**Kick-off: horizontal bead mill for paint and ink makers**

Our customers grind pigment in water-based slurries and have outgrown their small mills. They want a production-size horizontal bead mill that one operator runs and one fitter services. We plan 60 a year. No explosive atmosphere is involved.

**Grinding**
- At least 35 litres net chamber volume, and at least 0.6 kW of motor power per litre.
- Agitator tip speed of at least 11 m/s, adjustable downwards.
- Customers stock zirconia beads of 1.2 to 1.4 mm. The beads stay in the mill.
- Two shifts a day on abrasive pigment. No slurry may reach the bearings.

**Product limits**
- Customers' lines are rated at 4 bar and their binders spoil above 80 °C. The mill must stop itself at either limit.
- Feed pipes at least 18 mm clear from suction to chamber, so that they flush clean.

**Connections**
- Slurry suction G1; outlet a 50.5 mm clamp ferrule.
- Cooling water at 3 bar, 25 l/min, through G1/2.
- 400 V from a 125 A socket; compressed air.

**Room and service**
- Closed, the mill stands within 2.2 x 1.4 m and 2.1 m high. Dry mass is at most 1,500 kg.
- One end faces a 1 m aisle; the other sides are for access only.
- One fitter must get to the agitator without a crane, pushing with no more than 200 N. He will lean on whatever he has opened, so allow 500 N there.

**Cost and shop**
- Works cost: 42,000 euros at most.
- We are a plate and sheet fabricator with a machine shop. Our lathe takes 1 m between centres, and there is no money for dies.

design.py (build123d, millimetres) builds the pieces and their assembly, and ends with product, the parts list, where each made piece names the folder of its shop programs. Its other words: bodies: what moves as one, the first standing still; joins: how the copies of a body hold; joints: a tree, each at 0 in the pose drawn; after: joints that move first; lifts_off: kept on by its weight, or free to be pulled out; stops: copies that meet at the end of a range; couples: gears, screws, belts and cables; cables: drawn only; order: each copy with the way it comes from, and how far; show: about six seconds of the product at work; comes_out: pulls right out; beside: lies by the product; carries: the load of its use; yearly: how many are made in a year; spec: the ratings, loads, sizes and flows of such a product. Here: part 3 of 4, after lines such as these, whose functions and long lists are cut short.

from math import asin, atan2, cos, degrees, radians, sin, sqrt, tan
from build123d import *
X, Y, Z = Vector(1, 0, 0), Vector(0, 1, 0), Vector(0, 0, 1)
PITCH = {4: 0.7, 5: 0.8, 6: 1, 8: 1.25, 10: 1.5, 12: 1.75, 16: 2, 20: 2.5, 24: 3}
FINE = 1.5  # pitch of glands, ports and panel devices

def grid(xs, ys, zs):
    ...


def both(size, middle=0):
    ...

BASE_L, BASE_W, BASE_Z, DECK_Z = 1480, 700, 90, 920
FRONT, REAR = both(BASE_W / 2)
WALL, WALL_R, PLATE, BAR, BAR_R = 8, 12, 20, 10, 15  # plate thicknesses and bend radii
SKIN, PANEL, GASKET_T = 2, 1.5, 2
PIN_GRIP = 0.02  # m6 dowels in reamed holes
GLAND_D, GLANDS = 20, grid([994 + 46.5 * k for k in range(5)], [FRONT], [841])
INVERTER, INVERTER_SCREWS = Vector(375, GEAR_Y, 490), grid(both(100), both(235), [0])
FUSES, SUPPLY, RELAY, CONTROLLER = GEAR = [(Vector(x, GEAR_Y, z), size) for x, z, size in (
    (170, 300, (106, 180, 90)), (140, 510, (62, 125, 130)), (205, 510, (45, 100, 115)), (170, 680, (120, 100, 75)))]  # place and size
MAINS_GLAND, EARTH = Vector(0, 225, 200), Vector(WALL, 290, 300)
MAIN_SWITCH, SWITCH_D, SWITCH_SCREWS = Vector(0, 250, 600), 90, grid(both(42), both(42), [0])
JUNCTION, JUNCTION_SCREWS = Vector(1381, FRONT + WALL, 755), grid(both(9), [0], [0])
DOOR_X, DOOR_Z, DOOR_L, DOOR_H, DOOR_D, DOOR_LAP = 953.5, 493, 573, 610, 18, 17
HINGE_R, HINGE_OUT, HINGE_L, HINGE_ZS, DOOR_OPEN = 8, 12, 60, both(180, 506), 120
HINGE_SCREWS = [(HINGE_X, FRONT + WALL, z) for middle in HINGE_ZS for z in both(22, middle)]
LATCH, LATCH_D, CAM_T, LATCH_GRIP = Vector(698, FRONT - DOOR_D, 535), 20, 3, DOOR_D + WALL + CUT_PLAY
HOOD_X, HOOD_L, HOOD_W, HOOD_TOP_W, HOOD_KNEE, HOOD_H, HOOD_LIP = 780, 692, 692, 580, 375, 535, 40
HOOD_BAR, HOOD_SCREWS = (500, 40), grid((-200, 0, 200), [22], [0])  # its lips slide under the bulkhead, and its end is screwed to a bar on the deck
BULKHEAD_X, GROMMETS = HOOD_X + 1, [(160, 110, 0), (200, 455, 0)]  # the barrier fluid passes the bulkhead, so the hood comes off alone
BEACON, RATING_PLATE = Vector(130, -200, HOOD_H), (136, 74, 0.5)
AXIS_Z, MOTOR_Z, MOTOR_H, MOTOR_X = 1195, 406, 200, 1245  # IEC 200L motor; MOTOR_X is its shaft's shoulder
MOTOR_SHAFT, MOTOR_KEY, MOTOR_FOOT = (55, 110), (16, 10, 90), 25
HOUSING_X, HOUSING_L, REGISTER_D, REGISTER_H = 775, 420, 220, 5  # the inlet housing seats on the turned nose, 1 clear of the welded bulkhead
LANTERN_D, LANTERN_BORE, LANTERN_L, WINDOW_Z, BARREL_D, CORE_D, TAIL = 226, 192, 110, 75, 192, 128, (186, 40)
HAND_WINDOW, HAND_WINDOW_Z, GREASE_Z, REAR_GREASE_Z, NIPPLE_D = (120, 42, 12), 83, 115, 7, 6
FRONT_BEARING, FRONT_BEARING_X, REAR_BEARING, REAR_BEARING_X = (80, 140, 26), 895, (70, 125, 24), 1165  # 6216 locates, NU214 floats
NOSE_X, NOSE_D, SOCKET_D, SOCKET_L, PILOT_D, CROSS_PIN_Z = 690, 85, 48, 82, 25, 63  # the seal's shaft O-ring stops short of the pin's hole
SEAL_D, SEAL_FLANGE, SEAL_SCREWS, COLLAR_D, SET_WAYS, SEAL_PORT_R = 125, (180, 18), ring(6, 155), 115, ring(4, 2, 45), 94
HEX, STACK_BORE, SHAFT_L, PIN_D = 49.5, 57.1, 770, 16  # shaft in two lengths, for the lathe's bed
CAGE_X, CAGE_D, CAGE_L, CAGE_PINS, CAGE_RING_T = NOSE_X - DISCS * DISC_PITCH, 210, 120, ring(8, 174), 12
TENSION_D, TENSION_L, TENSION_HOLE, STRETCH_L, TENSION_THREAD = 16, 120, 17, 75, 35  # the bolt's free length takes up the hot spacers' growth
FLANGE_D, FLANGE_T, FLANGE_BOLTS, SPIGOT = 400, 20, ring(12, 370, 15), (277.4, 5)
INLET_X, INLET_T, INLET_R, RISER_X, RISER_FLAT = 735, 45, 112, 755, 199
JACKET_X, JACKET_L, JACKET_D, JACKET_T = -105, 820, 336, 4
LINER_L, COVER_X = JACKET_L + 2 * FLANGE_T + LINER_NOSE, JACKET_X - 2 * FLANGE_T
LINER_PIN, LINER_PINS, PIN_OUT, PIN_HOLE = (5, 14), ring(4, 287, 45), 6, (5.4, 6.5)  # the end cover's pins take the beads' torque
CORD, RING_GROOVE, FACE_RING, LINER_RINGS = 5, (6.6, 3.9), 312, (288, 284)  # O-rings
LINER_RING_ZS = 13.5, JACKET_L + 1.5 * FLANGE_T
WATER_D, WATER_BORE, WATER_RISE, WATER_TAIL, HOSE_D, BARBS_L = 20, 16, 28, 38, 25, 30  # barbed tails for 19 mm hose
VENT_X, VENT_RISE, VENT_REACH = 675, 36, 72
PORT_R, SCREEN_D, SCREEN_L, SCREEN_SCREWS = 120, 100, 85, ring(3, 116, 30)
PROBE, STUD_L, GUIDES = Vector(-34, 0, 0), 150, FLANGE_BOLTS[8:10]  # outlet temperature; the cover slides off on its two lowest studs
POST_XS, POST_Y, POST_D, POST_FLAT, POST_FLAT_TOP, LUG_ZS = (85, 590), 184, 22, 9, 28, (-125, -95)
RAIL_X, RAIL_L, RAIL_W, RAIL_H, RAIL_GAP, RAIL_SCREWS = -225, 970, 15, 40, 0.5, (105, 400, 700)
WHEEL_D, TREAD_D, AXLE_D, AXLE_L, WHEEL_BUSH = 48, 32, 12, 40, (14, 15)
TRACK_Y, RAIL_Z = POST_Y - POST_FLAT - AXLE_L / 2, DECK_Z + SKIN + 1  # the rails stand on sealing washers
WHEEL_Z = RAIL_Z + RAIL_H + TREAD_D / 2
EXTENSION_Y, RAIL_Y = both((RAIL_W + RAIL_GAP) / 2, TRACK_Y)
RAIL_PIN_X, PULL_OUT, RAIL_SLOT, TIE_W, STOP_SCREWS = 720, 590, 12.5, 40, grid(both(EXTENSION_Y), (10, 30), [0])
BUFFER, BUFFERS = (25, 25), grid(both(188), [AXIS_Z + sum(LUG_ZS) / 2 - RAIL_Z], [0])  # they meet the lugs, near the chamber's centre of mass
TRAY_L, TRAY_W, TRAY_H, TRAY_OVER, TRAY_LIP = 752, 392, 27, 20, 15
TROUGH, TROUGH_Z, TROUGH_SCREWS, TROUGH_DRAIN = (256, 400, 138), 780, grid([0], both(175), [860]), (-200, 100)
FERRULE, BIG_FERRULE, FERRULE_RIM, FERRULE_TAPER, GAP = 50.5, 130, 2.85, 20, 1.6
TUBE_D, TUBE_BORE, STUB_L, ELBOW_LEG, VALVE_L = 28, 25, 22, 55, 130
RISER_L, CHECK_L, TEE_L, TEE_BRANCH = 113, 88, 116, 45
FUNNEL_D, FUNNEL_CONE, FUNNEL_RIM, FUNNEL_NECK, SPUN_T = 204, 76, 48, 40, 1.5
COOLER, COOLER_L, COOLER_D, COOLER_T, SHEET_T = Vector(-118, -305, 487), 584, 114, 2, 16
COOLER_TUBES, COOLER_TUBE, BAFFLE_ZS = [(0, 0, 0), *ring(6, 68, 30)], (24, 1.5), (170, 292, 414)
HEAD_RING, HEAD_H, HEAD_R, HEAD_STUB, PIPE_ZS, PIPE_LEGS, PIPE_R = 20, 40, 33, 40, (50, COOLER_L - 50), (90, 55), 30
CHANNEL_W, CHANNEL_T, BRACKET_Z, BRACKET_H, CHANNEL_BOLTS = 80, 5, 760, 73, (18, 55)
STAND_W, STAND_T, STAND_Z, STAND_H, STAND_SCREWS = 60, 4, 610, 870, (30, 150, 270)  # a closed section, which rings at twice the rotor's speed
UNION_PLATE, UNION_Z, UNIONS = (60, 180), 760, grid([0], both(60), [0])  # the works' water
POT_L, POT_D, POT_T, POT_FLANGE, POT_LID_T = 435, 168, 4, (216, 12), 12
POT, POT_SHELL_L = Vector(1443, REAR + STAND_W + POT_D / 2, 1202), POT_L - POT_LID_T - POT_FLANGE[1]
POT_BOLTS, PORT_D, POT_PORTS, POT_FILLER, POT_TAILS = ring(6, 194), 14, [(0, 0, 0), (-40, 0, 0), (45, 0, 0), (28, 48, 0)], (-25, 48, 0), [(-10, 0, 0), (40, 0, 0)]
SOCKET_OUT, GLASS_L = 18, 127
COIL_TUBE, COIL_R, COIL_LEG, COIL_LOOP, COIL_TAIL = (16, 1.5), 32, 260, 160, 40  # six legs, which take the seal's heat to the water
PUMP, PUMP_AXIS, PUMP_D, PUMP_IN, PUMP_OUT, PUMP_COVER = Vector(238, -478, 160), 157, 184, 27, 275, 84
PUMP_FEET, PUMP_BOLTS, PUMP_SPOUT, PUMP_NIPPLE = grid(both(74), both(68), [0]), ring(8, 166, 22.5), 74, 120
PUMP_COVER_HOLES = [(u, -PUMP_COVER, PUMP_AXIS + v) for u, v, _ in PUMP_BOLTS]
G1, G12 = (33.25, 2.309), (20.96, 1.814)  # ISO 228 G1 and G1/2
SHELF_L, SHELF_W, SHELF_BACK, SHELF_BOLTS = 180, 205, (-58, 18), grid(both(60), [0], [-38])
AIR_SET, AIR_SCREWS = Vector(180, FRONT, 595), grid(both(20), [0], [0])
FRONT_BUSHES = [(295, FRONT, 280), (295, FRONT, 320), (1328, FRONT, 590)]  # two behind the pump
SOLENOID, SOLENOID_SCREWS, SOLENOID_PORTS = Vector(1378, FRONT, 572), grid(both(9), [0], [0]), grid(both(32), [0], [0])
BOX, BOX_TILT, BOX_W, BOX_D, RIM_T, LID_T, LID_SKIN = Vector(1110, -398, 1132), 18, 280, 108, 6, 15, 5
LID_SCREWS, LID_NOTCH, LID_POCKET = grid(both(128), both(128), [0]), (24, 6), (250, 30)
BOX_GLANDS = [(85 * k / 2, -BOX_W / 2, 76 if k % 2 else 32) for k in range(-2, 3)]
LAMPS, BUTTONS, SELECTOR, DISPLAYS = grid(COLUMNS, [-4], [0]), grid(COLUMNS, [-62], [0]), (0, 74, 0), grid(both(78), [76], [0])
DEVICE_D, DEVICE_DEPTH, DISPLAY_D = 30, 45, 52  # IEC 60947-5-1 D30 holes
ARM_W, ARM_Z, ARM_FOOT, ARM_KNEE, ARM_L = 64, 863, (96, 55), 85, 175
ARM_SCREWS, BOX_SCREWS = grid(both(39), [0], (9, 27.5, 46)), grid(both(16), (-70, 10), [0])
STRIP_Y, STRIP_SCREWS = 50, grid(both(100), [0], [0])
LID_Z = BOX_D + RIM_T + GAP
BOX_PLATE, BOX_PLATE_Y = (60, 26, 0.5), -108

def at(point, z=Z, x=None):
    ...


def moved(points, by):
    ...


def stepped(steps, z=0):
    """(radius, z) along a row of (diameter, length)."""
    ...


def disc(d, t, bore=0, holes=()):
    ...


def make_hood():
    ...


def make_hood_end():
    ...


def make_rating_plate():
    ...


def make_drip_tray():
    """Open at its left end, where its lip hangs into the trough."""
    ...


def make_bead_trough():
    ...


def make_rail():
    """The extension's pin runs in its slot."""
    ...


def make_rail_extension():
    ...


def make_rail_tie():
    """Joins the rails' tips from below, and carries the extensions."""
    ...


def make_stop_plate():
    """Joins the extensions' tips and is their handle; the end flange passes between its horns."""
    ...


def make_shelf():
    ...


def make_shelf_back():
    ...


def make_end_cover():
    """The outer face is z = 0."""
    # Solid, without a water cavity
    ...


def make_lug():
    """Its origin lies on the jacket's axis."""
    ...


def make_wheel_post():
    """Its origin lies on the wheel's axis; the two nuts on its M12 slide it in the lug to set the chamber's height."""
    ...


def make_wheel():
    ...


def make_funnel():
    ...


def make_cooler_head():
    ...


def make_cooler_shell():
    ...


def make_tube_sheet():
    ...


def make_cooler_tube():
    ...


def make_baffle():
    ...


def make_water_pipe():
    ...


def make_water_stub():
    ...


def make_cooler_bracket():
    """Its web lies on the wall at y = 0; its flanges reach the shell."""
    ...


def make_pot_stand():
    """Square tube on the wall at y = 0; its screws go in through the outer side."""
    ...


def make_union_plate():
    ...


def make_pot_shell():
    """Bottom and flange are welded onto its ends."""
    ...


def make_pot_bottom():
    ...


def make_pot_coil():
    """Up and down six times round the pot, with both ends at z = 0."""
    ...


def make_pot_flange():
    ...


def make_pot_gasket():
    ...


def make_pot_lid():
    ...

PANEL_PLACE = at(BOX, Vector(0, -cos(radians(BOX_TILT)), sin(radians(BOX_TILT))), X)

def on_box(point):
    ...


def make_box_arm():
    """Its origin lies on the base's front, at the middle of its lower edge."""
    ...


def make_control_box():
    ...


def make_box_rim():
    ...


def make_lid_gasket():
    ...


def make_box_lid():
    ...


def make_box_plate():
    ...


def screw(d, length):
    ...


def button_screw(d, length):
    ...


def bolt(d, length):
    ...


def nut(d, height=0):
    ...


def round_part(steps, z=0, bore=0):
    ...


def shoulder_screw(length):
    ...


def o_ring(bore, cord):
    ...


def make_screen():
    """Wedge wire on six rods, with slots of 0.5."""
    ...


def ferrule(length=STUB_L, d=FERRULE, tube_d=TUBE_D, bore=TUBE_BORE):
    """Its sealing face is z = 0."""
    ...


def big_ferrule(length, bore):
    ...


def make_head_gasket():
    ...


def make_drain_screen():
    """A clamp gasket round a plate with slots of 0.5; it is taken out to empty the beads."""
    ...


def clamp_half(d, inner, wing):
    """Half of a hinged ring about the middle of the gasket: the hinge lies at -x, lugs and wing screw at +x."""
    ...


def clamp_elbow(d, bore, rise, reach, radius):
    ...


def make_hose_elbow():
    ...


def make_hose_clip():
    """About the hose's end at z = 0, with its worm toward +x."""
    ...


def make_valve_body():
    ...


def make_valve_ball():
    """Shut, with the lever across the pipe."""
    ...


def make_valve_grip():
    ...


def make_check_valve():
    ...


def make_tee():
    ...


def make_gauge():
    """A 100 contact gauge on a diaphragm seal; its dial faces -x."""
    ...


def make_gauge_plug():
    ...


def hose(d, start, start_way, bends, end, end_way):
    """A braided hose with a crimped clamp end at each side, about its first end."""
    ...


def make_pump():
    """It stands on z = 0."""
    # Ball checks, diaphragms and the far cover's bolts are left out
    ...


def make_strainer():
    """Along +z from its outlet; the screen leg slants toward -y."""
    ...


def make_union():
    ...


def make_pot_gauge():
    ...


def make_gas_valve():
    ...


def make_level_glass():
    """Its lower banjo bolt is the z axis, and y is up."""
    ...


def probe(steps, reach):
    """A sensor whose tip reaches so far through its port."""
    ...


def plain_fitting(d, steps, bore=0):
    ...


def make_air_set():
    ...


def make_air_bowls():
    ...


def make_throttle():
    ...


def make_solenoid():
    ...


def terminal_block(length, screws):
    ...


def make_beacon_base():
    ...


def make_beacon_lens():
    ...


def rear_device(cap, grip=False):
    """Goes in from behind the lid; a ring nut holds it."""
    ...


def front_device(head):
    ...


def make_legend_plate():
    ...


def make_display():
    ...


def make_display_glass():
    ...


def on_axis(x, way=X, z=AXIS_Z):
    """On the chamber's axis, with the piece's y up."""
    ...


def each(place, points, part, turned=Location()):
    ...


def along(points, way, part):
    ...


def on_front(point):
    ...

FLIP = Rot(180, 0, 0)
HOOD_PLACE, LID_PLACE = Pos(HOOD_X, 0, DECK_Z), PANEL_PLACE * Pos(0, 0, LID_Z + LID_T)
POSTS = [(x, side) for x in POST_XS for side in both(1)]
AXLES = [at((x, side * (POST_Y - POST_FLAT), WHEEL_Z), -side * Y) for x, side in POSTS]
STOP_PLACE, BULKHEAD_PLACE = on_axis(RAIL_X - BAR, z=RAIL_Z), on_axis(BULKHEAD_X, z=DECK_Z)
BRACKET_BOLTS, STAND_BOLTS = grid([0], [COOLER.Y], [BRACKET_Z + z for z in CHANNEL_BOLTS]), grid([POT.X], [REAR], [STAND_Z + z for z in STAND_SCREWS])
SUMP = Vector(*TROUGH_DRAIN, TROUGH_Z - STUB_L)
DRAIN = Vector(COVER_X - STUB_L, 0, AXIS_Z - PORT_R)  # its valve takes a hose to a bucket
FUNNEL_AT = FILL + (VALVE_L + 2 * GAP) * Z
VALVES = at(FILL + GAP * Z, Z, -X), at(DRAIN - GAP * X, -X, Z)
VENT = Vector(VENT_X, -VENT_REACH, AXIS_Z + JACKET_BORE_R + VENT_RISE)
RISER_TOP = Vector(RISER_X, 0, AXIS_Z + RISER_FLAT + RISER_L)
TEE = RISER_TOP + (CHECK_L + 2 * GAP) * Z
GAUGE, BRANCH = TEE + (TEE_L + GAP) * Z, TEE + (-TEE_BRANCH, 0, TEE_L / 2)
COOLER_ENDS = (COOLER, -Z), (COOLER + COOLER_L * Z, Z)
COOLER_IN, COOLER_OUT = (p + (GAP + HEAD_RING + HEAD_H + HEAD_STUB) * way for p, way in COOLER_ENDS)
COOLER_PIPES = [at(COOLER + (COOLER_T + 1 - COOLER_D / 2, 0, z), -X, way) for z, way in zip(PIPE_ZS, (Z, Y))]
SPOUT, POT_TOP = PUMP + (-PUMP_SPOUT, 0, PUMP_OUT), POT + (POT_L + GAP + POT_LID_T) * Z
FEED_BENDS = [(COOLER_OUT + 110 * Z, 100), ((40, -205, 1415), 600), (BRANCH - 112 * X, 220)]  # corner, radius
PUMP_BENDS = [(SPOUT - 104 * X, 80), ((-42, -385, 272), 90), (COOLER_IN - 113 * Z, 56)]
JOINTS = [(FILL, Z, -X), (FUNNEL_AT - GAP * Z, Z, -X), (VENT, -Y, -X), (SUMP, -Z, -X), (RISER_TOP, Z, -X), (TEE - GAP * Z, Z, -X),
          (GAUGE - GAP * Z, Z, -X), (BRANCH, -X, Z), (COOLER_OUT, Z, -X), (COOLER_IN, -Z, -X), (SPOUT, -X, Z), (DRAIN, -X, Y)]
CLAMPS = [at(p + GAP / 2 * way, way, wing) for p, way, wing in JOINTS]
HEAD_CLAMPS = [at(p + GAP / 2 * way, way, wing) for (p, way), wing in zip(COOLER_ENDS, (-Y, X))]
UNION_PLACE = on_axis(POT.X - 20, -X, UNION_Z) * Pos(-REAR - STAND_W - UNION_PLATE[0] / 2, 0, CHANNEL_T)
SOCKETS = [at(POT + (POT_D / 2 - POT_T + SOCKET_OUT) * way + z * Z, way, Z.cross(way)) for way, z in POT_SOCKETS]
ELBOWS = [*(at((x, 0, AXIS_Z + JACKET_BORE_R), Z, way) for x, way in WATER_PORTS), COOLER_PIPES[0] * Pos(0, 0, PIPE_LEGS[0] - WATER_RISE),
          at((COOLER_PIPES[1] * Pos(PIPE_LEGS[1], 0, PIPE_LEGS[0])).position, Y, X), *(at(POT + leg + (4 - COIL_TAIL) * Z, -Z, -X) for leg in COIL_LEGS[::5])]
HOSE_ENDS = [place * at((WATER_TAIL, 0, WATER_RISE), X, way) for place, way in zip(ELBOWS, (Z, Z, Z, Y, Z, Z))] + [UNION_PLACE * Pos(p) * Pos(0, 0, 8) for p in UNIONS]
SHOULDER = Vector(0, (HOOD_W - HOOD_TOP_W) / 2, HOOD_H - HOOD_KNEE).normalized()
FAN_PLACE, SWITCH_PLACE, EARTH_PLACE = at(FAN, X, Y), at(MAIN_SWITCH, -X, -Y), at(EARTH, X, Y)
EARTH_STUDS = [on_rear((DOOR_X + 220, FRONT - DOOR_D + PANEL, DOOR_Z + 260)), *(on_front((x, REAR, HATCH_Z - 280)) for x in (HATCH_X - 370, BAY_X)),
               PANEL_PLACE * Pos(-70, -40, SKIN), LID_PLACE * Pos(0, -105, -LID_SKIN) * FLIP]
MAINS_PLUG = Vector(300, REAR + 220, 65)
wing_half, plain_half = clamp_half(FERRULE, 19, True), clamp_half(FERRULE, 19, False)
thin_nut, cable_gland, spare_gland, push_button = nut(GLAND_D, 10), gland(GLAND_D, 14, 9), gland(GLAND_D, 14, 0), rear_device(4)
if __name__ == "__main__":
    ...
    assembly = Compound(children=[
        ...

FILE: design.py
        on_axis(COVER_X + FLANGE_T + LINER_RING_ZS[1]) * o_ring(LINER_RINGS[1], CORD),  # Neck O-ring-1
        *[on_axis(x) * o_ring(FACE_RING, CORD) for x in (COVER_X + FLANGE_T + RING_GROOVE[1] / 2, INLET_X - RING_GROOVE[1] / 2)],  # Face O-ring
        on_axis(COVER_X) * make_end_cover(),  # End cover-1
        *each(on_axis(COVER_X + FLANGE_T + PIN_OUT, -X), LINER_PINS, disc(LINER_PIN[0] + PIN_GRIP, LINER_PIN[1])),  # Liner pin
        *each(on_axis(COVER_X, -X), [p for p in FLANGE_BOLTS if p not in GUIDES], screw(10, 40)),  # End cover screw

        *each(on_axis(JACKET_X - STUD_L, -X), GUIDES, round_part([(10, STUD_L)], -STUD_L)),  # Guide stud
        *each(on_axis(COVER_X, -X), GUIDES, nut(10)),  # Guide nut
        on_axis(COVER_X) * Pos(PROBE) * FLIP * probe([(12, 30), (20, 24)], 65),  # Temperature probe-1
        *each(on_axis(INLET_X - FLANGE_T, -X), FLANGE_BOLTS, screw(10, 35)),  # Flange screw
        on_axis(JACKET_X - FLANGE_T + SPIGOT[1]) * make_screen(),  # Screen-1
        *each(on_axis(JACKET_X - FLANGE_T + SPIGOT[1] + 8), SCREEN_SCREWS, screw(6, 20)),  # Screen screw
        *[place * make_hose_elbow() for place in ELBOWS],  # Hose elbow
        *[place * make_hose_clip() for place in HOSE_ENDS],  # Hose clip
        at(VENT + (0, VENT_REACH, -VENT_RISE), Z, -Y) * clamp_elbow(WATER_D, WATER_BORE, VENT_RISE, VENT_REACH, 20),  # Vent elbow-1
        at(VENT - GAP * Y, -Y) * ferrule(8, bore=0),  # Vent cap-1
        at(SUMP - GAP * Z, -Z) * ferrule(8, bore=0),  # Trough cap-1
        *[at((COVER_X, 0, AXIS_Z + z), -X, way) * clamp_elbow(TUBE_D, TUBE_BORE, ELBOW_LEG, ELBOW_LEG, 38) for z, way in ((PORT_R, Z), (0, Y))],  # Cover elbow
        *[at(p, way) * ferrule() for p, way in ((FUNNEL_AT, Z), (DRAIN, X), (SUMP, Z))],  # Short ferrule
        *[place * make_valve_body() for place in VALVES],  # Valve body
        *[place * Pos(0, 0, VALVE_L / 2) * make_valve_ball() for place in VALVES],  # Valve ball
        *[place * Pos(0, 0, VALVE_L / 2) * make_valve_grip() for place in VALVES],  # Valve grip
        Pos(FUNNEL_AT + STUB_L * Z) * make_funnel(),  # Funnel-1
        *[place * wing_half for place in CLAMPS],  # Clamp
        *[place * plain_half for place in CLAMPS],  # Clamp half
        *[at(p + (GAP - GASKET_T) / 2 * way, way) * disc(FERRULE, GASKET_T, TUBE_BORE) for p, way, _ in JOINTS[:-1]],  # Clamp gasket
        at(DRAIN - (GAP - GASKET_T) / 2 * X, -X) * make_drain_screen(),  # Drain screen-1

        Pos(-TRAY_OVER, 0, DECK_Z) * make_drip_tray(),  # Drip tray-1
        Pos(-TROUGH[0] / 2, 0, TROUGH_Z) * make_bead_trough(),  # Bead trough-1
        *along(moved(TROUGH_SCREWS, -SKIN * X), -X, screw(8, 12)),  # Trough screw
        *along(grid(RAIL_SCREWS, both(RAIL_Y), [DECK_Z + SKIN]), Z, disc(14, RAIL_Z - DECK_Z - SKIN, 8.7)),  # Rail washer
        *along(grid([RAIL_X], both(RAIL_Y), [RAIL_Z]), Z, make_rail()),  # Rail
        *along(grid(RAIL_SCREWS, both(RAIL_Y), [DECK_Z - PLATE]), -Z, screw(8, 35)),  # Rail screw
        Pos(RAIL_X, 0, RAIL_Z) * make_rail_tie(),  # Rail tie-1
        *along(grid([RAIL_X + TIE_W / 2], both(RAIL_Y), [RAIL_Z - BAR]), -Z, screw(8, 20)),  # Tie screw
        *along(grid([RAIL_X], both(EXTENSION_Y), [RAIL_Z]), Z, make_rail_extension()),  # Rail extension
        *[at((RAIL_PIN_X, side * (EXTENSION_Y + RAIL_W / 2), RAIL_Z + RAIL_H / 2), side * Y) * shoulder_screw(16) for side in both(1)],  # Rail pin
        STOP_PLACE * make_stop_plate(),  # Stop plate-1
        *each(STOP_PLACE, STOP_SCREWS, screw(8, 25), FLIP),  # Stop screw
        *each(STOP_PLACE, BUFFERS, round_part([(6, BAR), BUFFER])),  # Buffer
        *[on_axis(x, side * X) * make_lug() for x, side in POSTS],  # Lug
        *[at((x, side * POST_Y, WHEEL_Z), Z, -side * Y) * make_wheel_post() for x, side in POSTS],  # Wheel post
        *[at((x, side * POST_Y, AXIS_Z + z), way) * nut(12) for z, way in zip(LUG_ZS, (-Z, Z)) for x, side in POSTS],  # Post nut
        *[place * make_wheel() for place in AXLES],  # Wheel
        *[place * Pos(0, 0, z) * disc(WHEEL_BUSH[0] + 0.04, WHEEL_BUSH[1], AXLE_D) for place in AXLES for z in (1, AXLE_L - 1 - WHEEL_BUSH[1])],  # Wheel bush
        *[place * shoulder_screw(AXLE_L) for place in AXLES],  # Axle screw

        at(RISER_TOP, -Z) * ferrule(RISER_L),  # Riser-1
        Pos(RISER_TOP + GAP * Z) * make_check_valve(),  # Check valve-1
        Pos(TEE) * make_tee(),  # Tee-1
        Pos(GAUGE) * make_gauge(),  # Gauge-1
        Pos(GAUGE) * make_gauge_plug(),  # Gauge plug-1
        Pos(COOLER_OUT + GAP * Z) * hose(40, COOLER_OUT + GAP * Z, Z, FEED_BENDS, BRANCH - GAP * X, X),  # Feed hose-1
        Pos(SPOUT - GAP * X) * hose(36, SPOUT - GAP * X, -X, PUMP_BENDS, COOLER_IN - GAP * Z, Z),  # Pump hose-1
        Pos(COOLER + SHEET_T * Z) * make_cooler_shell(),  # Cooler shell-1
        *[at(p, -way, X) * make_tube_sheet() for p, way in COOLER_ENDS],  # Tube sheet
        *each(Pos(COOLER), COOLER_TUBES, make_cooler_tube()),  # Cooler tube
        *[Pos(COOLER + z * Z) * Rot(0, 0, 180 * k) * make_baffle() for k, z in enumerate(BAFFLE_ZS)],  # Baffle
        COOLER_PIPES[0] * make_water_stub(),  # Water stub-1
        COOLER_PIPES[1] * make_water_pipe(),  # Water pipe-1
        *[at(p + GAP * way, way) * big_ferrule(HEAD_RING, COOLER_D - 2 * SPUN_T) for p, way in COOLER_ENDS],  # Head ferrule
        *[at(p + (GAP + HEAD_RING + HEAD_H) * way, -way) * make_cooler_head() for p, way in COOLER_ENDS],  # Cooler head
        *[at(p, way) * ferrule(HEAD_STUB) for p, way in ((COOLER_IN, Z), (COOLER_OUT, -Z))],  # Long ferrule
        *[place * clamp_half(BIG_FERRULE, COOLER_D / 2 + 2, True) for place in HEAD_CLAMPS],  # Head clamp
        *[place * clamp_half(BIG_FERRULE, COOLER_D / 2 + 2, False) for place in HEAD_CLAMPS],  # Head clamp half
        *[at(p + (GAP - GASKET_T) / 2 * way, way) * make_head_gasket() for p, way in COOLER_ENDS],  # Head gasket
        at((0, COOLER.Y, BRACKET_Z), Z, Y) * make_cooler_bracket(),  # Cooler bracket-1
        *along(moved(BRACKET_BOLTS, -CHANNEL_T * X), -X, bolt(8, 16)),  # Bracket bolt

        Pos(POT.X, REAR, STAND_Z) * make_pot_stand(),  # Pot stand-1
        *along(moved(STAND_BOLTS, STAND_T * Y), Y, screw(10, 16)),  # Stand screw
        UNION_PLACE * make_union_plate(),  # Union plate-1
        *each(UNION_PLACE, UNIONS, make_union()),  # Water union
        *each(UNION_PLACE * Pos(0, 0, -CHANNEL_T), UNIONS, nut(G12[0], 6), FLIP),  # Union nut
        Pos(POT + POT_LID_T * Z) * make_pot_shell(),  # Pot shell-1
        Pos(POT) * make_pot_bottom(),  # Pot bottom-1
        Pos(POT - COIL_TAIL * Z) * make_pot_coil(),  # Pot coil-1
        Pos(POT + (POT_L - POT_FLANGE[1]) * Z) * make_pot_flange(),  # Pot flange-1
        Pos(POT + (POT_L + (GAP - GASKET_T) / 2) * Z) * make_pot_gasket(),  # Pot gasket-1
        Pos(POT_TOP - POT_LID_T * Z) * make_pot_lid(),  # Pot lid-1
        *each(Pos(POT_TOP), POT_BOLTS, bolt(8, 25)),  # Pot bolt
        Pos(POT_TOP + POT_PORTS[0]) * make_pot_gauge(),  # Pot gauge-1
        Pos(POT_TOP + POT_PORTS[1]) * plain_fitting(PORT_D, [(13, 40), (24, 32)]),  # Pressure switch-1
        Pos(POT_TOP + POT_PORTS[2]) * make_gas_valve(),  # Gas valve-1
        Pos(POT_TOP + POT_FILLER) * plain_fitting(GLAND_D, [(22, 14)]),  # Filler plug-1
        Pos(POT_TOP + POT_PORTS[3]) * plain_fitting(PORT_D, [(18, 26), (12, 8)]),  # Relief valve-1
        *[place * FLIP * disc(WATER_D, SOCKET_OUT, PORT_D) for place in SOCKETS],  # Pot socket
        *[place * plain_fitting(PORT_D, [(15, 16)], 8) for place in (at(POT + POT_TAILS[0], -Z), SOCKETS[0])],  # Tube fitting
        at(POT + POT_TAILS[1], -Z, Y) * make_gas_valve(),  # Drain cock-1
        SOCKETS[1] * probe([(16, 30)], 40),  # Level switch-1

        SOCKETS[2] * make_level_glass(),  # Level glass-1

        Pos(PUMP) * make_shelf(),  # Shelf-1
        Pos(PUMP.X, FRONT, PUMP.Z) * make_shelf_back(),  # Shelf back-1
        *along(moved(SHELF_BOLTS, (PUMP.X, FRONT - BAR, PUMP.Z)), -Y, bolt(8, 20)),  # Shelf bolt
        Pos(PUMP) * make_pump(),  # Pump-1
        *each(on_front(PUMP + (0, -PUMP_COVER, PUMP_AXIS)), PUMP_BOLTS, bolt(8, 20)),  # Pump cover bolt
        *each(Pos(PUMP + 8 * Z), PUMP_FEET, bolt(8, 16)),  # Pump foot bolt
        at(PUMP + (20 - PUMP_NIPPLE, 0, PUMP_IN), -X, -Y) * make_strainer(),  # Strainer-1
        on_front(AIR_SET) * make_air_set(),  # Air set-1
        *along(moved(AIR_SCREWS, AIR_SET + (0, -30, -22)), -Z, make_air_bowls()),  # Air bowl
        at(AIR_SET + (-39, -30, 0), -X) * round_part([(26, 7), (23, 24), (26, 7)], bore=12),  # Slide valve-1
        on_front(AIR_SET + (72, -30, 0)) * make_throttle(),  # Throttle-1
        *along(moved(AIR_SCREWS, AIR_SET + WALL * Y), Y, screw(6, 16)),  # Air set screw
        on_front(SOLENOID) * make_solenoid(),  # Solenoid valve-1
        *along(moved(SOLENOID_SCREWS, SOLENOID + WALL * Y), Y, screw(5, 16)),  # Solenoid screw

        HOOD_PLACE * make_hood(),  # Hood-1
        on_axis(HOOD_X + HOOD_L - SKIN, z=DECK_Z) * make_hood_end(),  # Hood end-1
        *each(on_axis(HOOD_X + HOOD_L, z=DECK_Z), HOOD_SCREWS, button_screw(8, 16)),  # Hood screw
        HOOD_PLACE * at(Vector(HOOD_L - 75, -HOOD_TOP_W / 2, HOOD_H) - 44 * SHOULDER, X.cross(SHOULDER), X) * make_rating_plate(),  # Rating plate-1
        HOOD_PLACE * Pos(BEACON) * make_beacon_base(),  # Beacon base-1
        HOOD_PLACE * Pos(BEACON + 47 * Z) * make_beacon_lens(),  # Beacon lamp-1
        HOOD_PLACE * at(BEACON - SKIN * Z, -Z) * thin_nut,  # Beacon nut-1

        Pos(BOX.X, FRONT, ARM_Z) * make_box_arm(),  # Box arm-1
        *along(moved(ARM_SCREWS, (BOX.X, FRONT - BAR, ARM_Z)), -Y, screw(6, 16)),  # Arm screw
        PANEL_PLACE * make_control_box(),  # Control box-1
        *each(PANEL_PLACE * Pos(0, 0, SKIN), BOX_SCREWS, screw(8, 12)),  # Box screw
        PANEL_PLACE * Pos(0, 0, BOX_D) * make_box_rim(),  # Box rim-1
        PANEL_PLACE * Pos(0, 0, LID_Z - (GAP + GASKET_T) / 2) * make_lid_gasket(),  # Lid gasket-1
        PANEL_PLACE * Pos(0, 0, LID_Z) * make_box_lid(),  # Box lid-1
        LID_PLACE * Pos(0, BOX_PLATE_Y) * make_box_plate(),  # Box plate-1
        *each(LID_PLACE * Pos(0, 0, -LID_NOTCH[1]), LID_SCREWS, screw(6, 20)),  # Lid screw
        *each(PANEL_PLACE, BOX_GLANDS[:2], cable_gland, Rot(90, 0, 0)),  # Box gland
        *each(PANEL_PLACE, BOX_GLANDS[2:], spare_gland, Rot(90, 0, 0)),  # Spare box gland
        *each(PANEL_PLACE * Pos(0, SKIN), BOX_GLANDS, thin_nut, Rot(-90, 0, 0)),  # Gland nut
        PANEL_PLACE * Pos(0, STRIP_Y, SKIN) * terminal_block(220, STRIP_SCREWS),  # Terminal strip-1
        *each(PANEL_PLACE * Pos(0, STRIP_Y), STRIP_SCREWS, button_screw(4, 12), FLIP),  # Strip screw
        *each(LID_PLACE, LAMPS, rear_device(7)),  # Lamp
        *each(LID_PLACE, BUTTONS[0:4:2], push_button),  # Start button
        *each(LID_PLACE, BUTTONS[1:4:2], push_button),  # Stop button
        LID_PLACE * Pos(SELECTOR) * rear_device(4, True),  # Selector-1
        LID_PLACE * Pos(BUTTONS[4]) * front_device([(31.5, 3), (24, 16)]),  # Speed knob-1
        LID_PLACE * Pos(BUTTONS[4]) * disc(40, 1, DEVICE_D + 0.5),  # Dial-1
        LID_PLACE * Pos(BUTTONS[5]) * front_device([(36, 9), (22, 8), (40, 10), (34, 2)]),  # Mushroom stop-1
        *each(LID_PLACE, LAMPS + BUTTONS[:4] + [SELECTOR, BUTTONS[5]], make_legend_plate()),  # Legend plate
        *each(LID_PLACE * Pos(0, 0, 1), LAMPS + BUTTONS[:4] + [SELECTOR], round_part([(36, 10)], bore=stepped([(DEVICE_D, 8.5), (24.5, 1.5)]))),  # Ring nut
        *each(LID_PLACE * Pos(0, 0, -LID_SKIN), BUTTONS[4:], disc(35, 6, DEVICE_D), FLIP),  # Panel nut
        *each(LID_PLACE, DISPLAYS, make_display()),  # Display
        *each(LID_PLACE, DISPLAYS, make_display_glass()),  # Display glass
        *each(LID_PLACE * Pos(0, 0, -LID_SKIN), DISPLAYS, nut(DISPLAY_D, 6), FLIP),  # Display nut
    ])

# ---- Product

STEEL, SHEET, INOX = "mild steel S235", "steel DC01", "stainless steel 304"
GREY, TEAL, BEIGE, POLISHED, BLACK = "#c3c7cb paint", "#006c7c paint", "#c4c5b8 paint", "polished stainless steel", "black plastic"
MADE = [
    (STEEL, GREY, "Floor, Base shell, Base front, Deck, Gear plate, Hood bar, Motor plate, Pedestal"), (STEEL, TEAL, "Bulkhead, Gusset, Shelf, Shelf back, Box arm"),
    (SHEET, TEAL, "Door, Rear cover, Bay cover, Hood, Hood end"), (SHEET, BEIGE, "Control box"), (STEEL, BEIGE, "Box rim"), ("aluminium 6061-T6", BEIGE, "Box lid"),
    (STEEL, "zinc steel", "Latch cam, End washer"), ("cast iron", GREY, "Bearing housing"), ("steel C45", "blackened steel", "Front cap, Rear cap, Pulley sleeve"),
    ("alloy steel 42CrMo4", "zinc steel", "Wheel post"),
    ("stainless steel 420", "stainless steel", "Spindle, Agitator shaft, Disc, Liner"), ("rubber NBR", "black rubber", "Lid gasket"), ("rubber FKM", "black rubber", "Pot gasket"),
    (INOX, "stainless steel", "Spacer, Cage hub, Cage ring, End cap, Water spiral, Cooler tube, Baffle, Drip tray, Bead trough, Rail, Lug, Wheel, "
                              "Rail extension, Rail tie, Stop plate, Cooler bracket, Pot stand, Union plate, Pot coil, Rating plate, Box plate"),
    (INOX, POLISHED, "Inlet housing, Jacket, Drive flange, End flange, End cover, Funnel, Cooler shell, Tube sheet, Water pipe, Cooler head, "
                     "Water stub, Pot shell, Pot bottom, Pot flange, Pot lid")]
STANDARD = {
    "Foot nut": "ISO4032 M24", "Eye nut": "ISO4032 M16", "Inverter screw": "ISO4762 M6x10", "Earth screw": "ISO4762 M6x10", "Junction screw": "ISO7380 M4x16",
    "Cover screw": "ISO7380 M6x10", "Hinge screw": "ISO4762 M5x16", "Hinge nut": "ISO4032 M5", "Latch nut": "ISO4035 M20x1.5", "Cam screw": "ISO7380 M5x10",
    "Jack": "ROD M20x160", "Jack nut": "ISO4032 M20", "Motor bolt": "ISO4017 M16x45", "Pulley bolt": "ISO4017 M20x40", "Housing screw": "ISO4762 M12x65",
    "Front cap screw": "ISO4762 M8x30", "Pedestal screw": "ISO4762 M12x30", "Rear cap screw": "ISO4762 M8x50", "Bulkhead screw": "ISO4762 M12x40", "Hood screw": "ISO7380 M8x16",
    "Shelf bolt": "ISO4017 M8x20", "Air set screw": "ISO4762 M6x16", "Solenoid screw": "ISO4762 M5x16", "Beacon nut": "ISO4035 M20x1.5", "Arm screw": "ISO4762 M6x16",
    "Box screw": "ISO4762 M8x12", "Gland nut": "ISO4035 M20x1.5", "Strip screw": "ISO7380 M4x12", "Switch screw": "ISO7380 M6x10", "Fan screw": "ISO7380 M6x10",
    "Grille screw": "ISO7380 M6x10", "Gear screw": "ISO4762 M5x10"}
STAINLESS = {
    "Seal screw": "ISO4762 M10x35", "Set screw": "ISO4026 M8x16", "Tension washer": "bonded seal washer M16, stainless with FKM lip",
    "Tension bolt": f"ISO4017 M{TENSION_D}x{TENSION_L}", "End cover screw": "ISO4762 M10x40", "Flange screw": "ISO4762 M10x35", "Screen screw": "ISO4762 M6x20", "Trough screw": "ISO4762 M8x12",
    "Rail screw": "ISO4762 M8x35", "Stop screw": "ISO4762 M8x25", "Tie screw": "ISO4762 M8x20", "Post nut": "ISO4032 M12", "Bracket bolt": "ISO4017 M8x16",
    "Stand screw": "ISO4762 M10x16", "Guide stud": "ROD M10x150", "Guide nut": "ISO4032 M10", "Rail washer": "bonded seal washer M8, stainless with FKM lip",
    "Pot bolt": "ISO4017 M8x25", "Pump cover bolt": "ISO4017 M8x20", "Pump foot bolt": "ISO4017 M8x16", "Lid screw": "ISO4762 M6x20"}
FITTINGS = {
    "Screen": "wedge-wire screen cartridge 100 x 85, slot 0.5", "Hose elbow": "weld-on hose elbow, barbed for 19 mm hose", "Vent elbow": "weld-on clamp elbow 20, ferrule 50.5",
    "Hose clip": "worm-drive hose clip 20 to 32", "Trough cap": "clamp blank cap 50.5",
    "Vent cap": "clamp blank cap 50.5", "Cover elbow": "weld-on clamp elbow DN25, ferrule 50.5", "Short ferrule": "weld ferrule DN25, 22 long",
    "Long ferrule": "weld ferrule DN25, 40 long", "Riser": "weld ferrule DN25, 113 long", "Head ferrule": "weld ferrule 114, flange 130",
    "Valve body": "clamp ball valve DN25", "Valve ball": "clamp ball valve DN25", "Check valve": "clamp check valve DN25", "Tee": "clamp tee DN25",
    "Feed hose": "convoluted PTFE hose DN25, braided, with clamp ends, 1100 long", "Pump hose": "convoluted PTFE hose DN25, braided, with clamp ends, 500 long"}
SEALS = {"Seal O-ring": "ORING 117x5", "Stack O-ring": "ORING 64x3", "Liner O-ring": "ORING 288x5", "Neck O-ring": "ORING 284x5", "Face O-ring": "ORING 312x5",
         "Clamp gasket": "clamp gasket DN25, FKM", "Head gasket": "clamp gasket 130, FKM", "Drain screen": "clamp screen gasket DN25, FKM with a stainless plate, slot 0.5",
         "Front lip seal": "shaft seal 95x120x12", "Rear lip seal": "shaft seal 80x100x10"}


def male(d, pitch, start, end, points=((0, 0, 0),), way=Z):
    return [{"male": True, "d": d, "pitch": pitch, "from": Vector(p) + start * way, "to": Vector(p) + end * way} for p in points]


def female(*thread):
    return [{**one, "male": False} for one in male(*thread)]


def unit(name, finish, threads=(), **more):
    return {"bought": name, "finish": finish, "threads": list(threads), **more}


MOTOR_NAME, SEAL_NAME = "three-phase motor 200L, 400 V 30 kW 1470 rpm", "double mechanical seal cartridge 85, carbide faces, with pumping ring and shaft O-ring"
AIR_NAME, HINGE_NAME, LATCH_NAME = "air service unit G1/4 with slide valve and throttle", "cabinet hinge 60, 120 degrees", "quarter-turn cabinet latch with key lock"
GAUGE_NAME, BEACON_NAME, DISPLAY_NAME = "contact pressure gauge 100, 0 to 6 bar, 24 V", "beacon lamp with sounder 24 V 5 W", "panel meter 24 V 2 W"
REAR_NECK, FRONT_NECK, PORT = male(DEVICE_D, FINE, -LID_SKIN, 9), male(DEVICE_D, FINE, -20, 1), male(PORT_D, FINE, -10, 0)
UNITS = {
    "Foot": unit("levelling foot M24 with rubber pad 125", "black paint", male(24, 3, 46, 146), grams=1500),
    "Eye bolt": unit("swivel eye bolt M16, grade 8, 1500 kg in any direction", "zinc steel", male(16, 2, -27, 0)),
    "Base gland": unit("cable gland M20", BLACK, male(GLAND_D, FINE, -14, 0)), "Box gland": unit("cable gland M20", "light grey plastic", male(GLAND_D, FINE, -14, 0)),
    "Spare base gland": unit("cable gland M20, blanked", BLACK, male(GLAND_D, FINE, -14, 0)),
    "Spare box gland": unit("cable gland M20, blanked", "light grey plastic", male(GLAND_D, FINE, -14, 0)),
    "Mains gland": unit("cable gland M32", BLACK, male(32, FINE, -18, 0)), "Mains gland nut": unit("gland nut M32", BLACK, female(32, FINE, 0, 7)),
    "Cable bush": unit("cable grommet 14", "white rubber", material="rubber"), "Grommet": unit("cable grommet 16", "black rubber", material="rubber"),
    "Mains plug": unit("mains plug IEC 60309, 400 V 125 A", "red plastic", grams=1500),
    "Inverter": unit("frequency inverter 400 V 30 kW with motor protection and safe torque off", "dark grey plastic", grams=18000),
    "Fuse switch": unit("fuse switch NH00, three poles, 400 V 80 A", "grey plastic", grams=900), "Power supply": unit("fused power supply 400 V to 24 V 10 A", "aluminium", grams=1000),
    "Safety relay": unit("emergency stop relay 24 V 3 W, two channels", "#e0c020 plastic", grams=300),
    # It latches the buttons, works lamps and solenoid, and stops the mill on feed pressure, product temperature, and the seal fluid's pressure and level
    "Controller": unit("compact PLC 24 V 10 W with Pt100 input and relay outputs", "grey plastic", grams=450),
    "Main switch": unit("main switch 400 V 100 A, three poles, lockable", "red plastic", grams=600),
    "Fan": unit("axial fan 280 with finger guard, 24 V 80 W, 1000 m3/h", "black paint", grams=2500),
    "Grille": unit("ventilation grille 500 x 500, slots of 8", "zinc steel", material=SHEET),
    "Earth stud": unit("weld stud ISO 13918 M6x12", "copper", male(6, 1, 2, 12), material=STEEL),
    "Lid earth stud": unit("weld stud ISO 13918 M6x12, aluminium", "aluminium", male(6, 1, 2, 12), material="aluminium 5052-H32"),
    "Earth nut": unit("serrated lock nut M6", "zinc steel", female(6, 1, 0, 6)),
    "Motor washer": unit("wedge-lock washer pair M16, wide", "zinc steel"), "Lock washer": unit("wedge-lock washer pair M20", "zinc steel"),
    "Circlip": unit("circlip DIN 472 125x4", "blackened steel", material="spring steel"),
    **{name: unit(f"dowel pin ISO 8734 {d}x{length}, hardened stainless", "stainless steel", material="stainless steel 420")
       for name, (d, length) in (("Cross pin", (PIN_D, 80)), ("Cage pin", (PIN_D, CAGE_L)), ("Liner pin", LINER_PIN))},
    "Grease nipple": unit("grease nipple DIN 71412 A M6", "zinc steel", male(NIPPLE_D, 1, -5.5, 0)),
    "Earth washer": unit("toothed lock washer DIN 6798 M6", "zinc steel"), "Earth lug": unit("earth ring terminal M6", "tin", material="copper"),
    "Junction block": unit("terminal block, 12 ways", "grey plastic", female(4, 0.7, 0, 14, JUNCTION_SCREWS)),
    "Terminal strip": unit("terminal block, 32 ways", "grey plastic", female(4, 0.7, 0, 14, STRIP_SCREWS)),
    "Hinge base": unit(HINGE_NAME, "black paint", female(5, 0.8, 0, 10, [(0, HINGE_OUT, z - HINGE_ZS[0]) for _, _, z in HINGE_SCREWS[:2]], -Y), material="zinc"),
    "Hinge leaf": unit(HINGE_NAME, "black paint", male(5, 0.8, 0, 9, [(-HINGE_R - 1, HINGE_OUT - DOOR_D / 2, 0)], -X), material="zinc"),
    "Latch body": unit(LATCH_NAME, "chrome", male(LATCH_D, FINE, -20, 0), material="zinc"),
    "Latch handle": unit(LATCH_NAME, "light grey paint", female(5, 0.8, -LATCH_GRIP - CAM_T, 14 - LATCH_GRIP - CAM_T), material="zinc"),
    "Motor": unit(MOTOR_NAME, "#35557a paint", grams=240000), "Motor shaft": unit(MOTOR_NAME, "steel", female(20, 2.5, MOTOR_SHAFT[1] - 42, MOTOR_SHAFT[1])),
    "Motor key": unit("parallel key DIN 6885 A 16x10x90", "steel"), "Spindle key": unit("parallel key DIN 6885 A 18x11x70", "steel"),
    "Motor pulley": unit("V-belt pulley SPB 170, 4 grooves, bore 55", "blackened steel", material="cast iron"),
    "Spindle pulley": unit("V-belt pulley SPB 250, 4 grooves, bore 60", "blackened steel", material="cast iron"),
    "Belt": unit("banded cogged V-belt 4 x XPB 2240, antistatic", "black rubber", material="rubber CR"),
    **{f"{end} {half} ring": unit(size, "steel") for end, size in (("Front", "ball bearing 6216"), ("Rear", "roller bearing NU214")) for half in ("inner", "outer")},
    "Locknut": unit("self-locking bearing nut KMK16, M80x2", "steel", female(FRONT_BEARING[0], 2, 0, 15)),
    "Seal body": unit(SEAL_NAME, "stainless steel", material=INOX),
    "Seal sleeve": unit(SEAL_NAME, "stainless steel", [t for way in SET_WAYS for t in female(8, 1.25, NOSE_D / 2, COLLAR_D / 2, [WINDOW_Z * Z], Vector(way))], material=INOX),
    "Valve grip": unit(FITTINGS["Valve body"], "#1a2260 plastic"),
    **{name + half: unit(f"hinged ferrule clamp {d} with wing screw", POLISHED, material=INOX) for name, d in (("Clamp", FERRULE), ("Head clamp", BIG_FERRULE)) for half in ("", " half")},
    "Water union": unit("bulkhead hose tail G1/2 x 19", "stainless steel", male(*G12, -30, 0), material=INOX),
    "Union nut": unit("back nut G1/2", "stainless steel", female(*G12, 0, 6), material=INOX),
    **{name: unit(f"shoulder screw ISO 7379 12x{length}, M10, hardened", "blackened steel", male(10, 1.5, -16, 0)) for name, length in (("Axle screw", AXLE_L), ("Rail pin", 16))},
    "Wheel bush": unit("PTFE-lined plain bearing bush 12x14x15", "bronze", material="phosphor bronze"),
    "Buffer": unit("rubber buffer 25 x 25 with stud M6", "black rubber", male(6, 1, 0, BAR), material="rubber NBR"),
    "Temperature probe": unit("temperature sensor Pt100, M14, 6 x 65", "stainless steel", PORT, material=INOX),
    "Gauge": unit(GAUGE_NAME, "#dcdcdc paint", material=INOX, grams=900), "Gauge plug": unit(GAUGE_NAME, BLACK),
    # The pot's fittings bring their own sealing washers, which are left out
    "Pot gauge": unit("pressure gauge 63, 0 to 10 bar", "stainless steel", PORT, grams=200), "Pressure switch": unit("pressure switch 24 V", "stainless steel", PORT),
    "Gas valve": unit("gas inlet valve M14", "brass", PORT), "Tube fitting": unit("push-in tube fitting M14 x 10", "nickel", PORT),
    "Drain cock": unit("drain valve M14", "brass", PORT), "Relief valve": unit("safety valve M14, 6 bar", "brass", PORT), "Level switch": unit("level switch M14, 24 V", "stainless steel", PORT),
    "Level glass": unit("level gauge 127, 10 bar, with banjo bolts M14", "aluminium", male(PORT_D, FINE, -10, 0, [(0, 0, 0), GLASS_L * Y])),
    "Pot socket": unit("weld socket M14 x 1.5", "stainless steel", female(PORT_D, FINE, 0, SOCKET_OUT), material=INOX),
    "Filler plug": unit("sealing plug M20", "stainless steel", male(GLAND_D, FINE, -10, 0)),
    "Pump": unit("air diaphragm pump G1, PTFE diaphragms", "black paint", male(*G1, PUMP_NIPPLE - 22, PUMP_NIPPLE, [PUMP_IN * Z], -X)
                 + female(8, 1.25, 0, 24, PUMP_COVER_HOLES, Y), material="aluminium A356", grams=9000),
    "Strainer": unit("Y-strainer G1 with inlet nipple", "stainless steel", female(*G1, 0, 22), material=INOX, grams=1400),
    "Air set": unit(AIR_NAME, BEIGE, female(6, 1, 0, 12, AIR_SCREWS), grams=600), "Air bowl": unit(AIR_NAME, "clear", material="PC"),
    "Slide valve": unit(AIR_NAME, "#1080d0 paint"), "Throttle": unit(AIR_NAME, "aluminium"),
    "Solenoid valve": unit("solenoid air valve G1/4, 24 V 5 W, spring closed", "grey paint", female(5, 0.8, 0, 12, SOLENOID_SCREWS), grams=350),
    "Beacon base": unit(BEACON_NAME, "white plastic", male(GLAND_D, FINE, -14, 0), grams=200), "Beacon lamp": unit(BEACON_NAME, "#e01818 plastic", grams=80),
    "Lamp": unit("LED pilot lamp 30, 24 V 0.5 W", "#e0c020 plastic", REAR_NECK), "Start button": unit("push button switch 30, normally open", "#3f8468 plastic", REAR_NECK),
    "Stop button": unit("push button switch 30, normally closed", "#c84450 plastic", REAR_NECK), "Selector": unit("selector switch 30", BLACK, REAR_NECK),
    "Speed knob": unit("panel potentiometer 30, 10k", BLACK, FRONT_NECK), "Mushroom stop": unit("emergency stop switch 30", "#d03040 plastic", FRONT_NECK),
    "Dial": unit("potentiometer dial 40", "white plastic"), "Legend plate": unit("legend plate 30", "dark grey plastic"),
    "Ring nut": unit("front ring M30", "chrome", female(DEVICE_D, FINE, 0, 8.5)), "Panel nut": unit("panel nut M30", BLACK, female(DEVICE_D, FINE, 0, 6)),
    "Display": unit(DISPLAY_NAME, BLACK, male(DISPLAY_D, FINE, -20, 0)), "Display glass": unit(DISPLAY_NAME, "grey plastic"),
    "Display nut": unit("panel nut M52", BLACK, female(DISPLAY_D, FINE, 0, 6))}
pieces = {name: {"folder": name.lower().replace(" ", "_"), "material": material, "finish": finish} for material, finish, names in MADE for name in names.split(", ")}
pieces["Wheel post"]["threads"] = male(12, PITCH[12], 62, 148)
pieces |= {name: {"bought": size} for name, size in STANDARD.items()} | UNITS

pieces |= {name: {"bought": size, "finish": "stainless steel", "material": INOX} for name, size in (STAINLESS | FITTINGS).items()}
pieces["Tension bolt"]["material"] = "stainless steel 316"  # class A4-80
pieces |= {name: {"bought": size, "finish": "black rubber", "material": "rubber FKM"} for name, size in SEALS.items()}


def named(text):
    """The copies in "Disc 1-7, Hood, Rail-2"."""
    copies = []
    for item in text.split(", "):
        name, _, last = item.rpartition(" ")
        if last[0].isdigit():
            first, last = last.split("-")
            copies += [f"{name}-{k}" for k in range(int(first), int(last) + 1)]
        else:
            copies.append(item if item[-1].isdigit() or item[0] == "@" else item + "-1")
    return copies


def put(text, way=None, travel=60, **more):
    return {"put": named(text), **({"from": way, "travel": travel} if way is not None else {}), **more}


def group(name, *steps):
    return {"group": name, "steps": list(steps)}


def join(kind, first, others):
    return [[named(first)[0], other, kind] for other in named(others)]


def cable(d, finish, start_way, end_way, *points, riding=0, body="chamber"):
    """The first points ride on a body that moves."""
    points = [Vector(p) for p in points]
    ways = [start_way, *((c - a).normalized() for a, c in zip(points, points[2:])), end_way]
    return {"d": d, "finish": finish, "through": [[body if k < riding else "frame", p, w] for k, (p, w) in enumerate(zip(points, ways))]}


def through(bush, way):
    return [Vector(bush) + depth * way for depth in (-12, 0, 18, 36)]


def hinge(name, on, moves, point, axis, **more):
    return {"name": name, "type": "hinge", "on": on, "moves": moves, "at": point, "axis": axis, **more}


OUT, UP = on_box(Z) - BOX, on_box(Y) - BOX
SEAL_PORTS, SEAL_GROMMETS = [Vector(HOUSING_X + WINDOW_Z, 0, z) for z in both(SEAL_PORT_R, AXIS_Z)], [(BULKHEAD_PLACE * Pos(p)).position for p in GROMMETS]
TERMINALS, INVERTER_TOP, JUNCTION_TOP = INVERTER + (0, 90, -215), INVERTER + (0, 90, 215), JUNCTION + (0, 12, 14)
(FUSES_OUT, FUSES_IN), (SUPPLY_IN, SUPPLY_OUT), (RELAY_OUT, RELAY_IN), (CONTROLS_IN, CONTROLS) = ([place + (0, 35, z) for z in both(size[1] / 2)] for place, size in GEAR)
EARTH_LUGS = [(place * Pos(-23, 0, 4)).position for place in [*EARTH_STUDS, EARTH_PLACE]]
HOSE, EARTH_WIRE, SWITCH_BACK, INTO_BAY = "black rubber", "green plastic", MAIN_SWITCH + 90 * X, [(565, 50, 805), (540, 165, 795), (330, 160, 785)]


def water(first, last, *points, riding=0):
    start, end = HOSE_ENDS[first], HOSE_ENDS[last]
    return cable(HOSE_D, HOSE, start.z_axis.direction, -end.z_axis.direction, start.position, (start * Pos(0, 0, BARBS_L + 5)).position, *points,
                 (end * Pos(0, 0, BARBS_L + 5)).position, end.position, riding=riding)


# Each line is a hose or a cable of several cores; the clips along the walls are left out
cables = [
    # Cooling water, all in series: union, seal pot, exchanger, jacket, union. The jacket's two hoses are long enough for the chamber's travel
    water(6, 5, (1290, 465, 730), (1150, 510, 915), (1225, 520, 1095)),
    water(4, 2, (1200, 440, 1110), (1000, 415, 1030), (700, 385, 1008), (400, 285, 1008), (40, 270, 1008), (-50, 275, 960), (-85, 275, 860), (-105, 240, 785), (-120, 150, 760),
          (-130, -100, 764), (-185, -225, 758), (-245, -275, 690)),
    water(1, 3, (405, -35, 1382), (340, -135, 1325), (295, -210, 1212), (171, -235, 1067), (0, -240, 1005), (-110, -222, 1012), riding=5),
    water(0, 7, (175, -25, 1385), (248, -105, 1350), (215, -180, 1265), (165, -222, 1180), (40, -232, 1038), (-50, -225, 950), (-125, -225, 810), (-150, -230, 645),
          (-125, -135, 550), (-115, -10, 595), (-85, 90, 720), (-80, 220, 755), (-45, 370, 800), (100, 395, 860), (700, 400, 850), (1200, 430, 820), riding=6),
    # Barrier fluid: from the pot's bottom to the seal's, and from the seal's top, rising all the way, back to the pot
    cable(10, "blue plastic", -Z, Z, POT + POT_TAILS[0] - 24 * Z, (1425, 494, 1085), (1330, 440, 1045), (1100, 372, 1045), (800, 372, 1040), (720, 310, 1035), (705, 220, 1030),
          (725, 175, 1030), *through(SEAL_GROMMETS[0], X), (860, 145, 1025), (890, 95, 1010), (860, 25, 1020), SEAL_PORTS[0] - 25 * Z, SEAL_PORTS[0]),
    cable(10, "blue plastic", Z, X, SEAL_PORTS[1], SEAL_PORTS[1] + 25 * Z, (855, 15, 1350), (870, 55, 1368), (885, 130, 1372), (860, 185, 1374),
          *through(SEAL_GROMMETS[1], X)[::-1], (725, 215, 1377), (700, 265, 1380), (740, 340, 1383), (810, 375, 1388), (1200, 470, 1415), (SOCKETS[0] * Pos(0, 0, 24)).position),
    # Air: from the throttle through the solenoid valve to the pump
    cable(8, "clear", -Z, -Y, AIR_SET + (104, -30, -20), (335, -378, 440), (405, -378, 300), (385, -380, 265), (330, -390, 275), (305, -380, 280),
          *through(FRONT_BUSHES[0], Y), (310, -285, 280), (350, -270, 285), (700, -290, 330), (1280, -285, 480), SOLENOID + SOLENOID_PORTS[0] + 14 * Y),
    cable(8, "clear", Y, -X, SOLENOID + SOLENOID_PORTS[1] + 14 * Y, (1310, -265, 450), (700, -270, 360), (350, -270, 325), (310, -285, 320),
          *through(FRONT_BUSHES[1], Y)[::-1], (306, -380, 320), (360, -408, 310), (345, -465, 317), PUMP + (60, 0, PUMP_AXIS)),
    # Mains: plug, main switch, fuses, inverter, motor; and the earth wires
    cable(24, HOSE, -X, -X, MAINS_PLUG, (90, 555, 40), (-100, 430, 70), (-120, 265, 175), MAINS_GLAND - 55 * X, *through(MAINS_GLAND, X), (90, 262, 250), (125, 285, 420), (135, 280, 540),
          SWITCH_BACK + (0, 15, -20)),
    cable(24, HOSE, X, -Z, SWITCH_BACK + (0, 0, 22), (175, 265, 610), (210, 262, 480), (195, 225, 425), (180, 160, 422), FUSES_IN),
    cable(24, HOSE, -Z, Z, FUSES_OUT, (205, 150, 160), (290, 185, 180), TERMINALS - 70 * X),
    cable(20, HOSE, -Z, X, TERMINALS + 50 * X, (470, 180, 190), (555, 140, 230), (555, 60, 560), (640, 15, 660), (MOTOR_X - 300, 0, MOTOR_Z + 250)),
    cable(7, EARTH_WIRE, -Z, Y, TERMINALS + (-40, 60, 0), (270, 245, 215), (130, 235, 290), (40, 240, 300), EARTH_LUGS[5]),
    cable(5, EARTH_WIRE, X, -Z, EARTH_LUGS[0], (1190, -250, 720), (900, -200, 860), *INTO_BAY[:2], INVERTER_TOP + 100 * X, riding=1, body="door"),
    cable(5, EARTH_WIRE, -X, Z, EARTH_LUGS[1], (545, 300, 170), (490, 265, 200), TERMINALS + (105, 60, 0)),
    cable(5, EARTH_WIRE, -X, Z, EARTH_LUGS[2], (220, 310, 175), (340, 285, 200), TERMINALS + (-10, 60, 0)),
    *[cable(3, EARTH_WIRE, on_box(-X) - BOX, UP, lug, on_box((u, -20, 45)), on_box((u, STRIP_Y - 14, 14))) for lug, u in zip(EARTH_LUGS[3:5], (-104, -22))],
    # 24 V: the supply feeds controller and safety relay, which work the inverter
    cable(7, HOSE, Z, Z, FUSES_IN - 30 * X, SUPPLY_IN), cable(5, HOSE, Z, Z, SUPPLY_OUT - 10 * X, CONTROLS_IN - 40 * X),
    cable(5, HOSE, Z, -Z, SUPPLY_OUT + 15 * X, SUPPLY_OUT + (35, 0, 25), RELAY_IN - 10 * X), cable(7, HOSE, Z, Z, RELAY_IN + 10 * X, CONTROLS_IN + 45 * X),
    cable(5, HOSE, -Z, Z, RELAY_OUT, (237, 150, 415), (240, 150, 250), (262, 160, 225), TERMINALS + (-100, -25, 0)),
    cable(7, HOSE, Z, -Z, CONTROLS + 52 * X, (255, 165, 760), INVERTER_TOP - 90 * X),
    # Signals and the box's earth: control box, junction block, probe, gauge, beacon, the pot's two switches, solenoid valve and fan
    *[cable(9, HOSE, -UP, -Z, on_box((u, STRIP_Y - 14, 14)), *through(on_box((u, v, w)), -UP), Vector(gland) + (30, -75, 35), Vector(gland) - 40 * Y, *through(gland, Y),
            *INTO_BAY, CONTROLS + (u / 2 + 30) * X) for (u, v, w), gland in zip(BOX_GLANDS[:2], GLANDS)],
    cable(9, HOSE, Y, -Z, JUNCTION + 24 * Y, (1200, -230, 850), *INTO_BAY, CONTROLS + 30 * X),
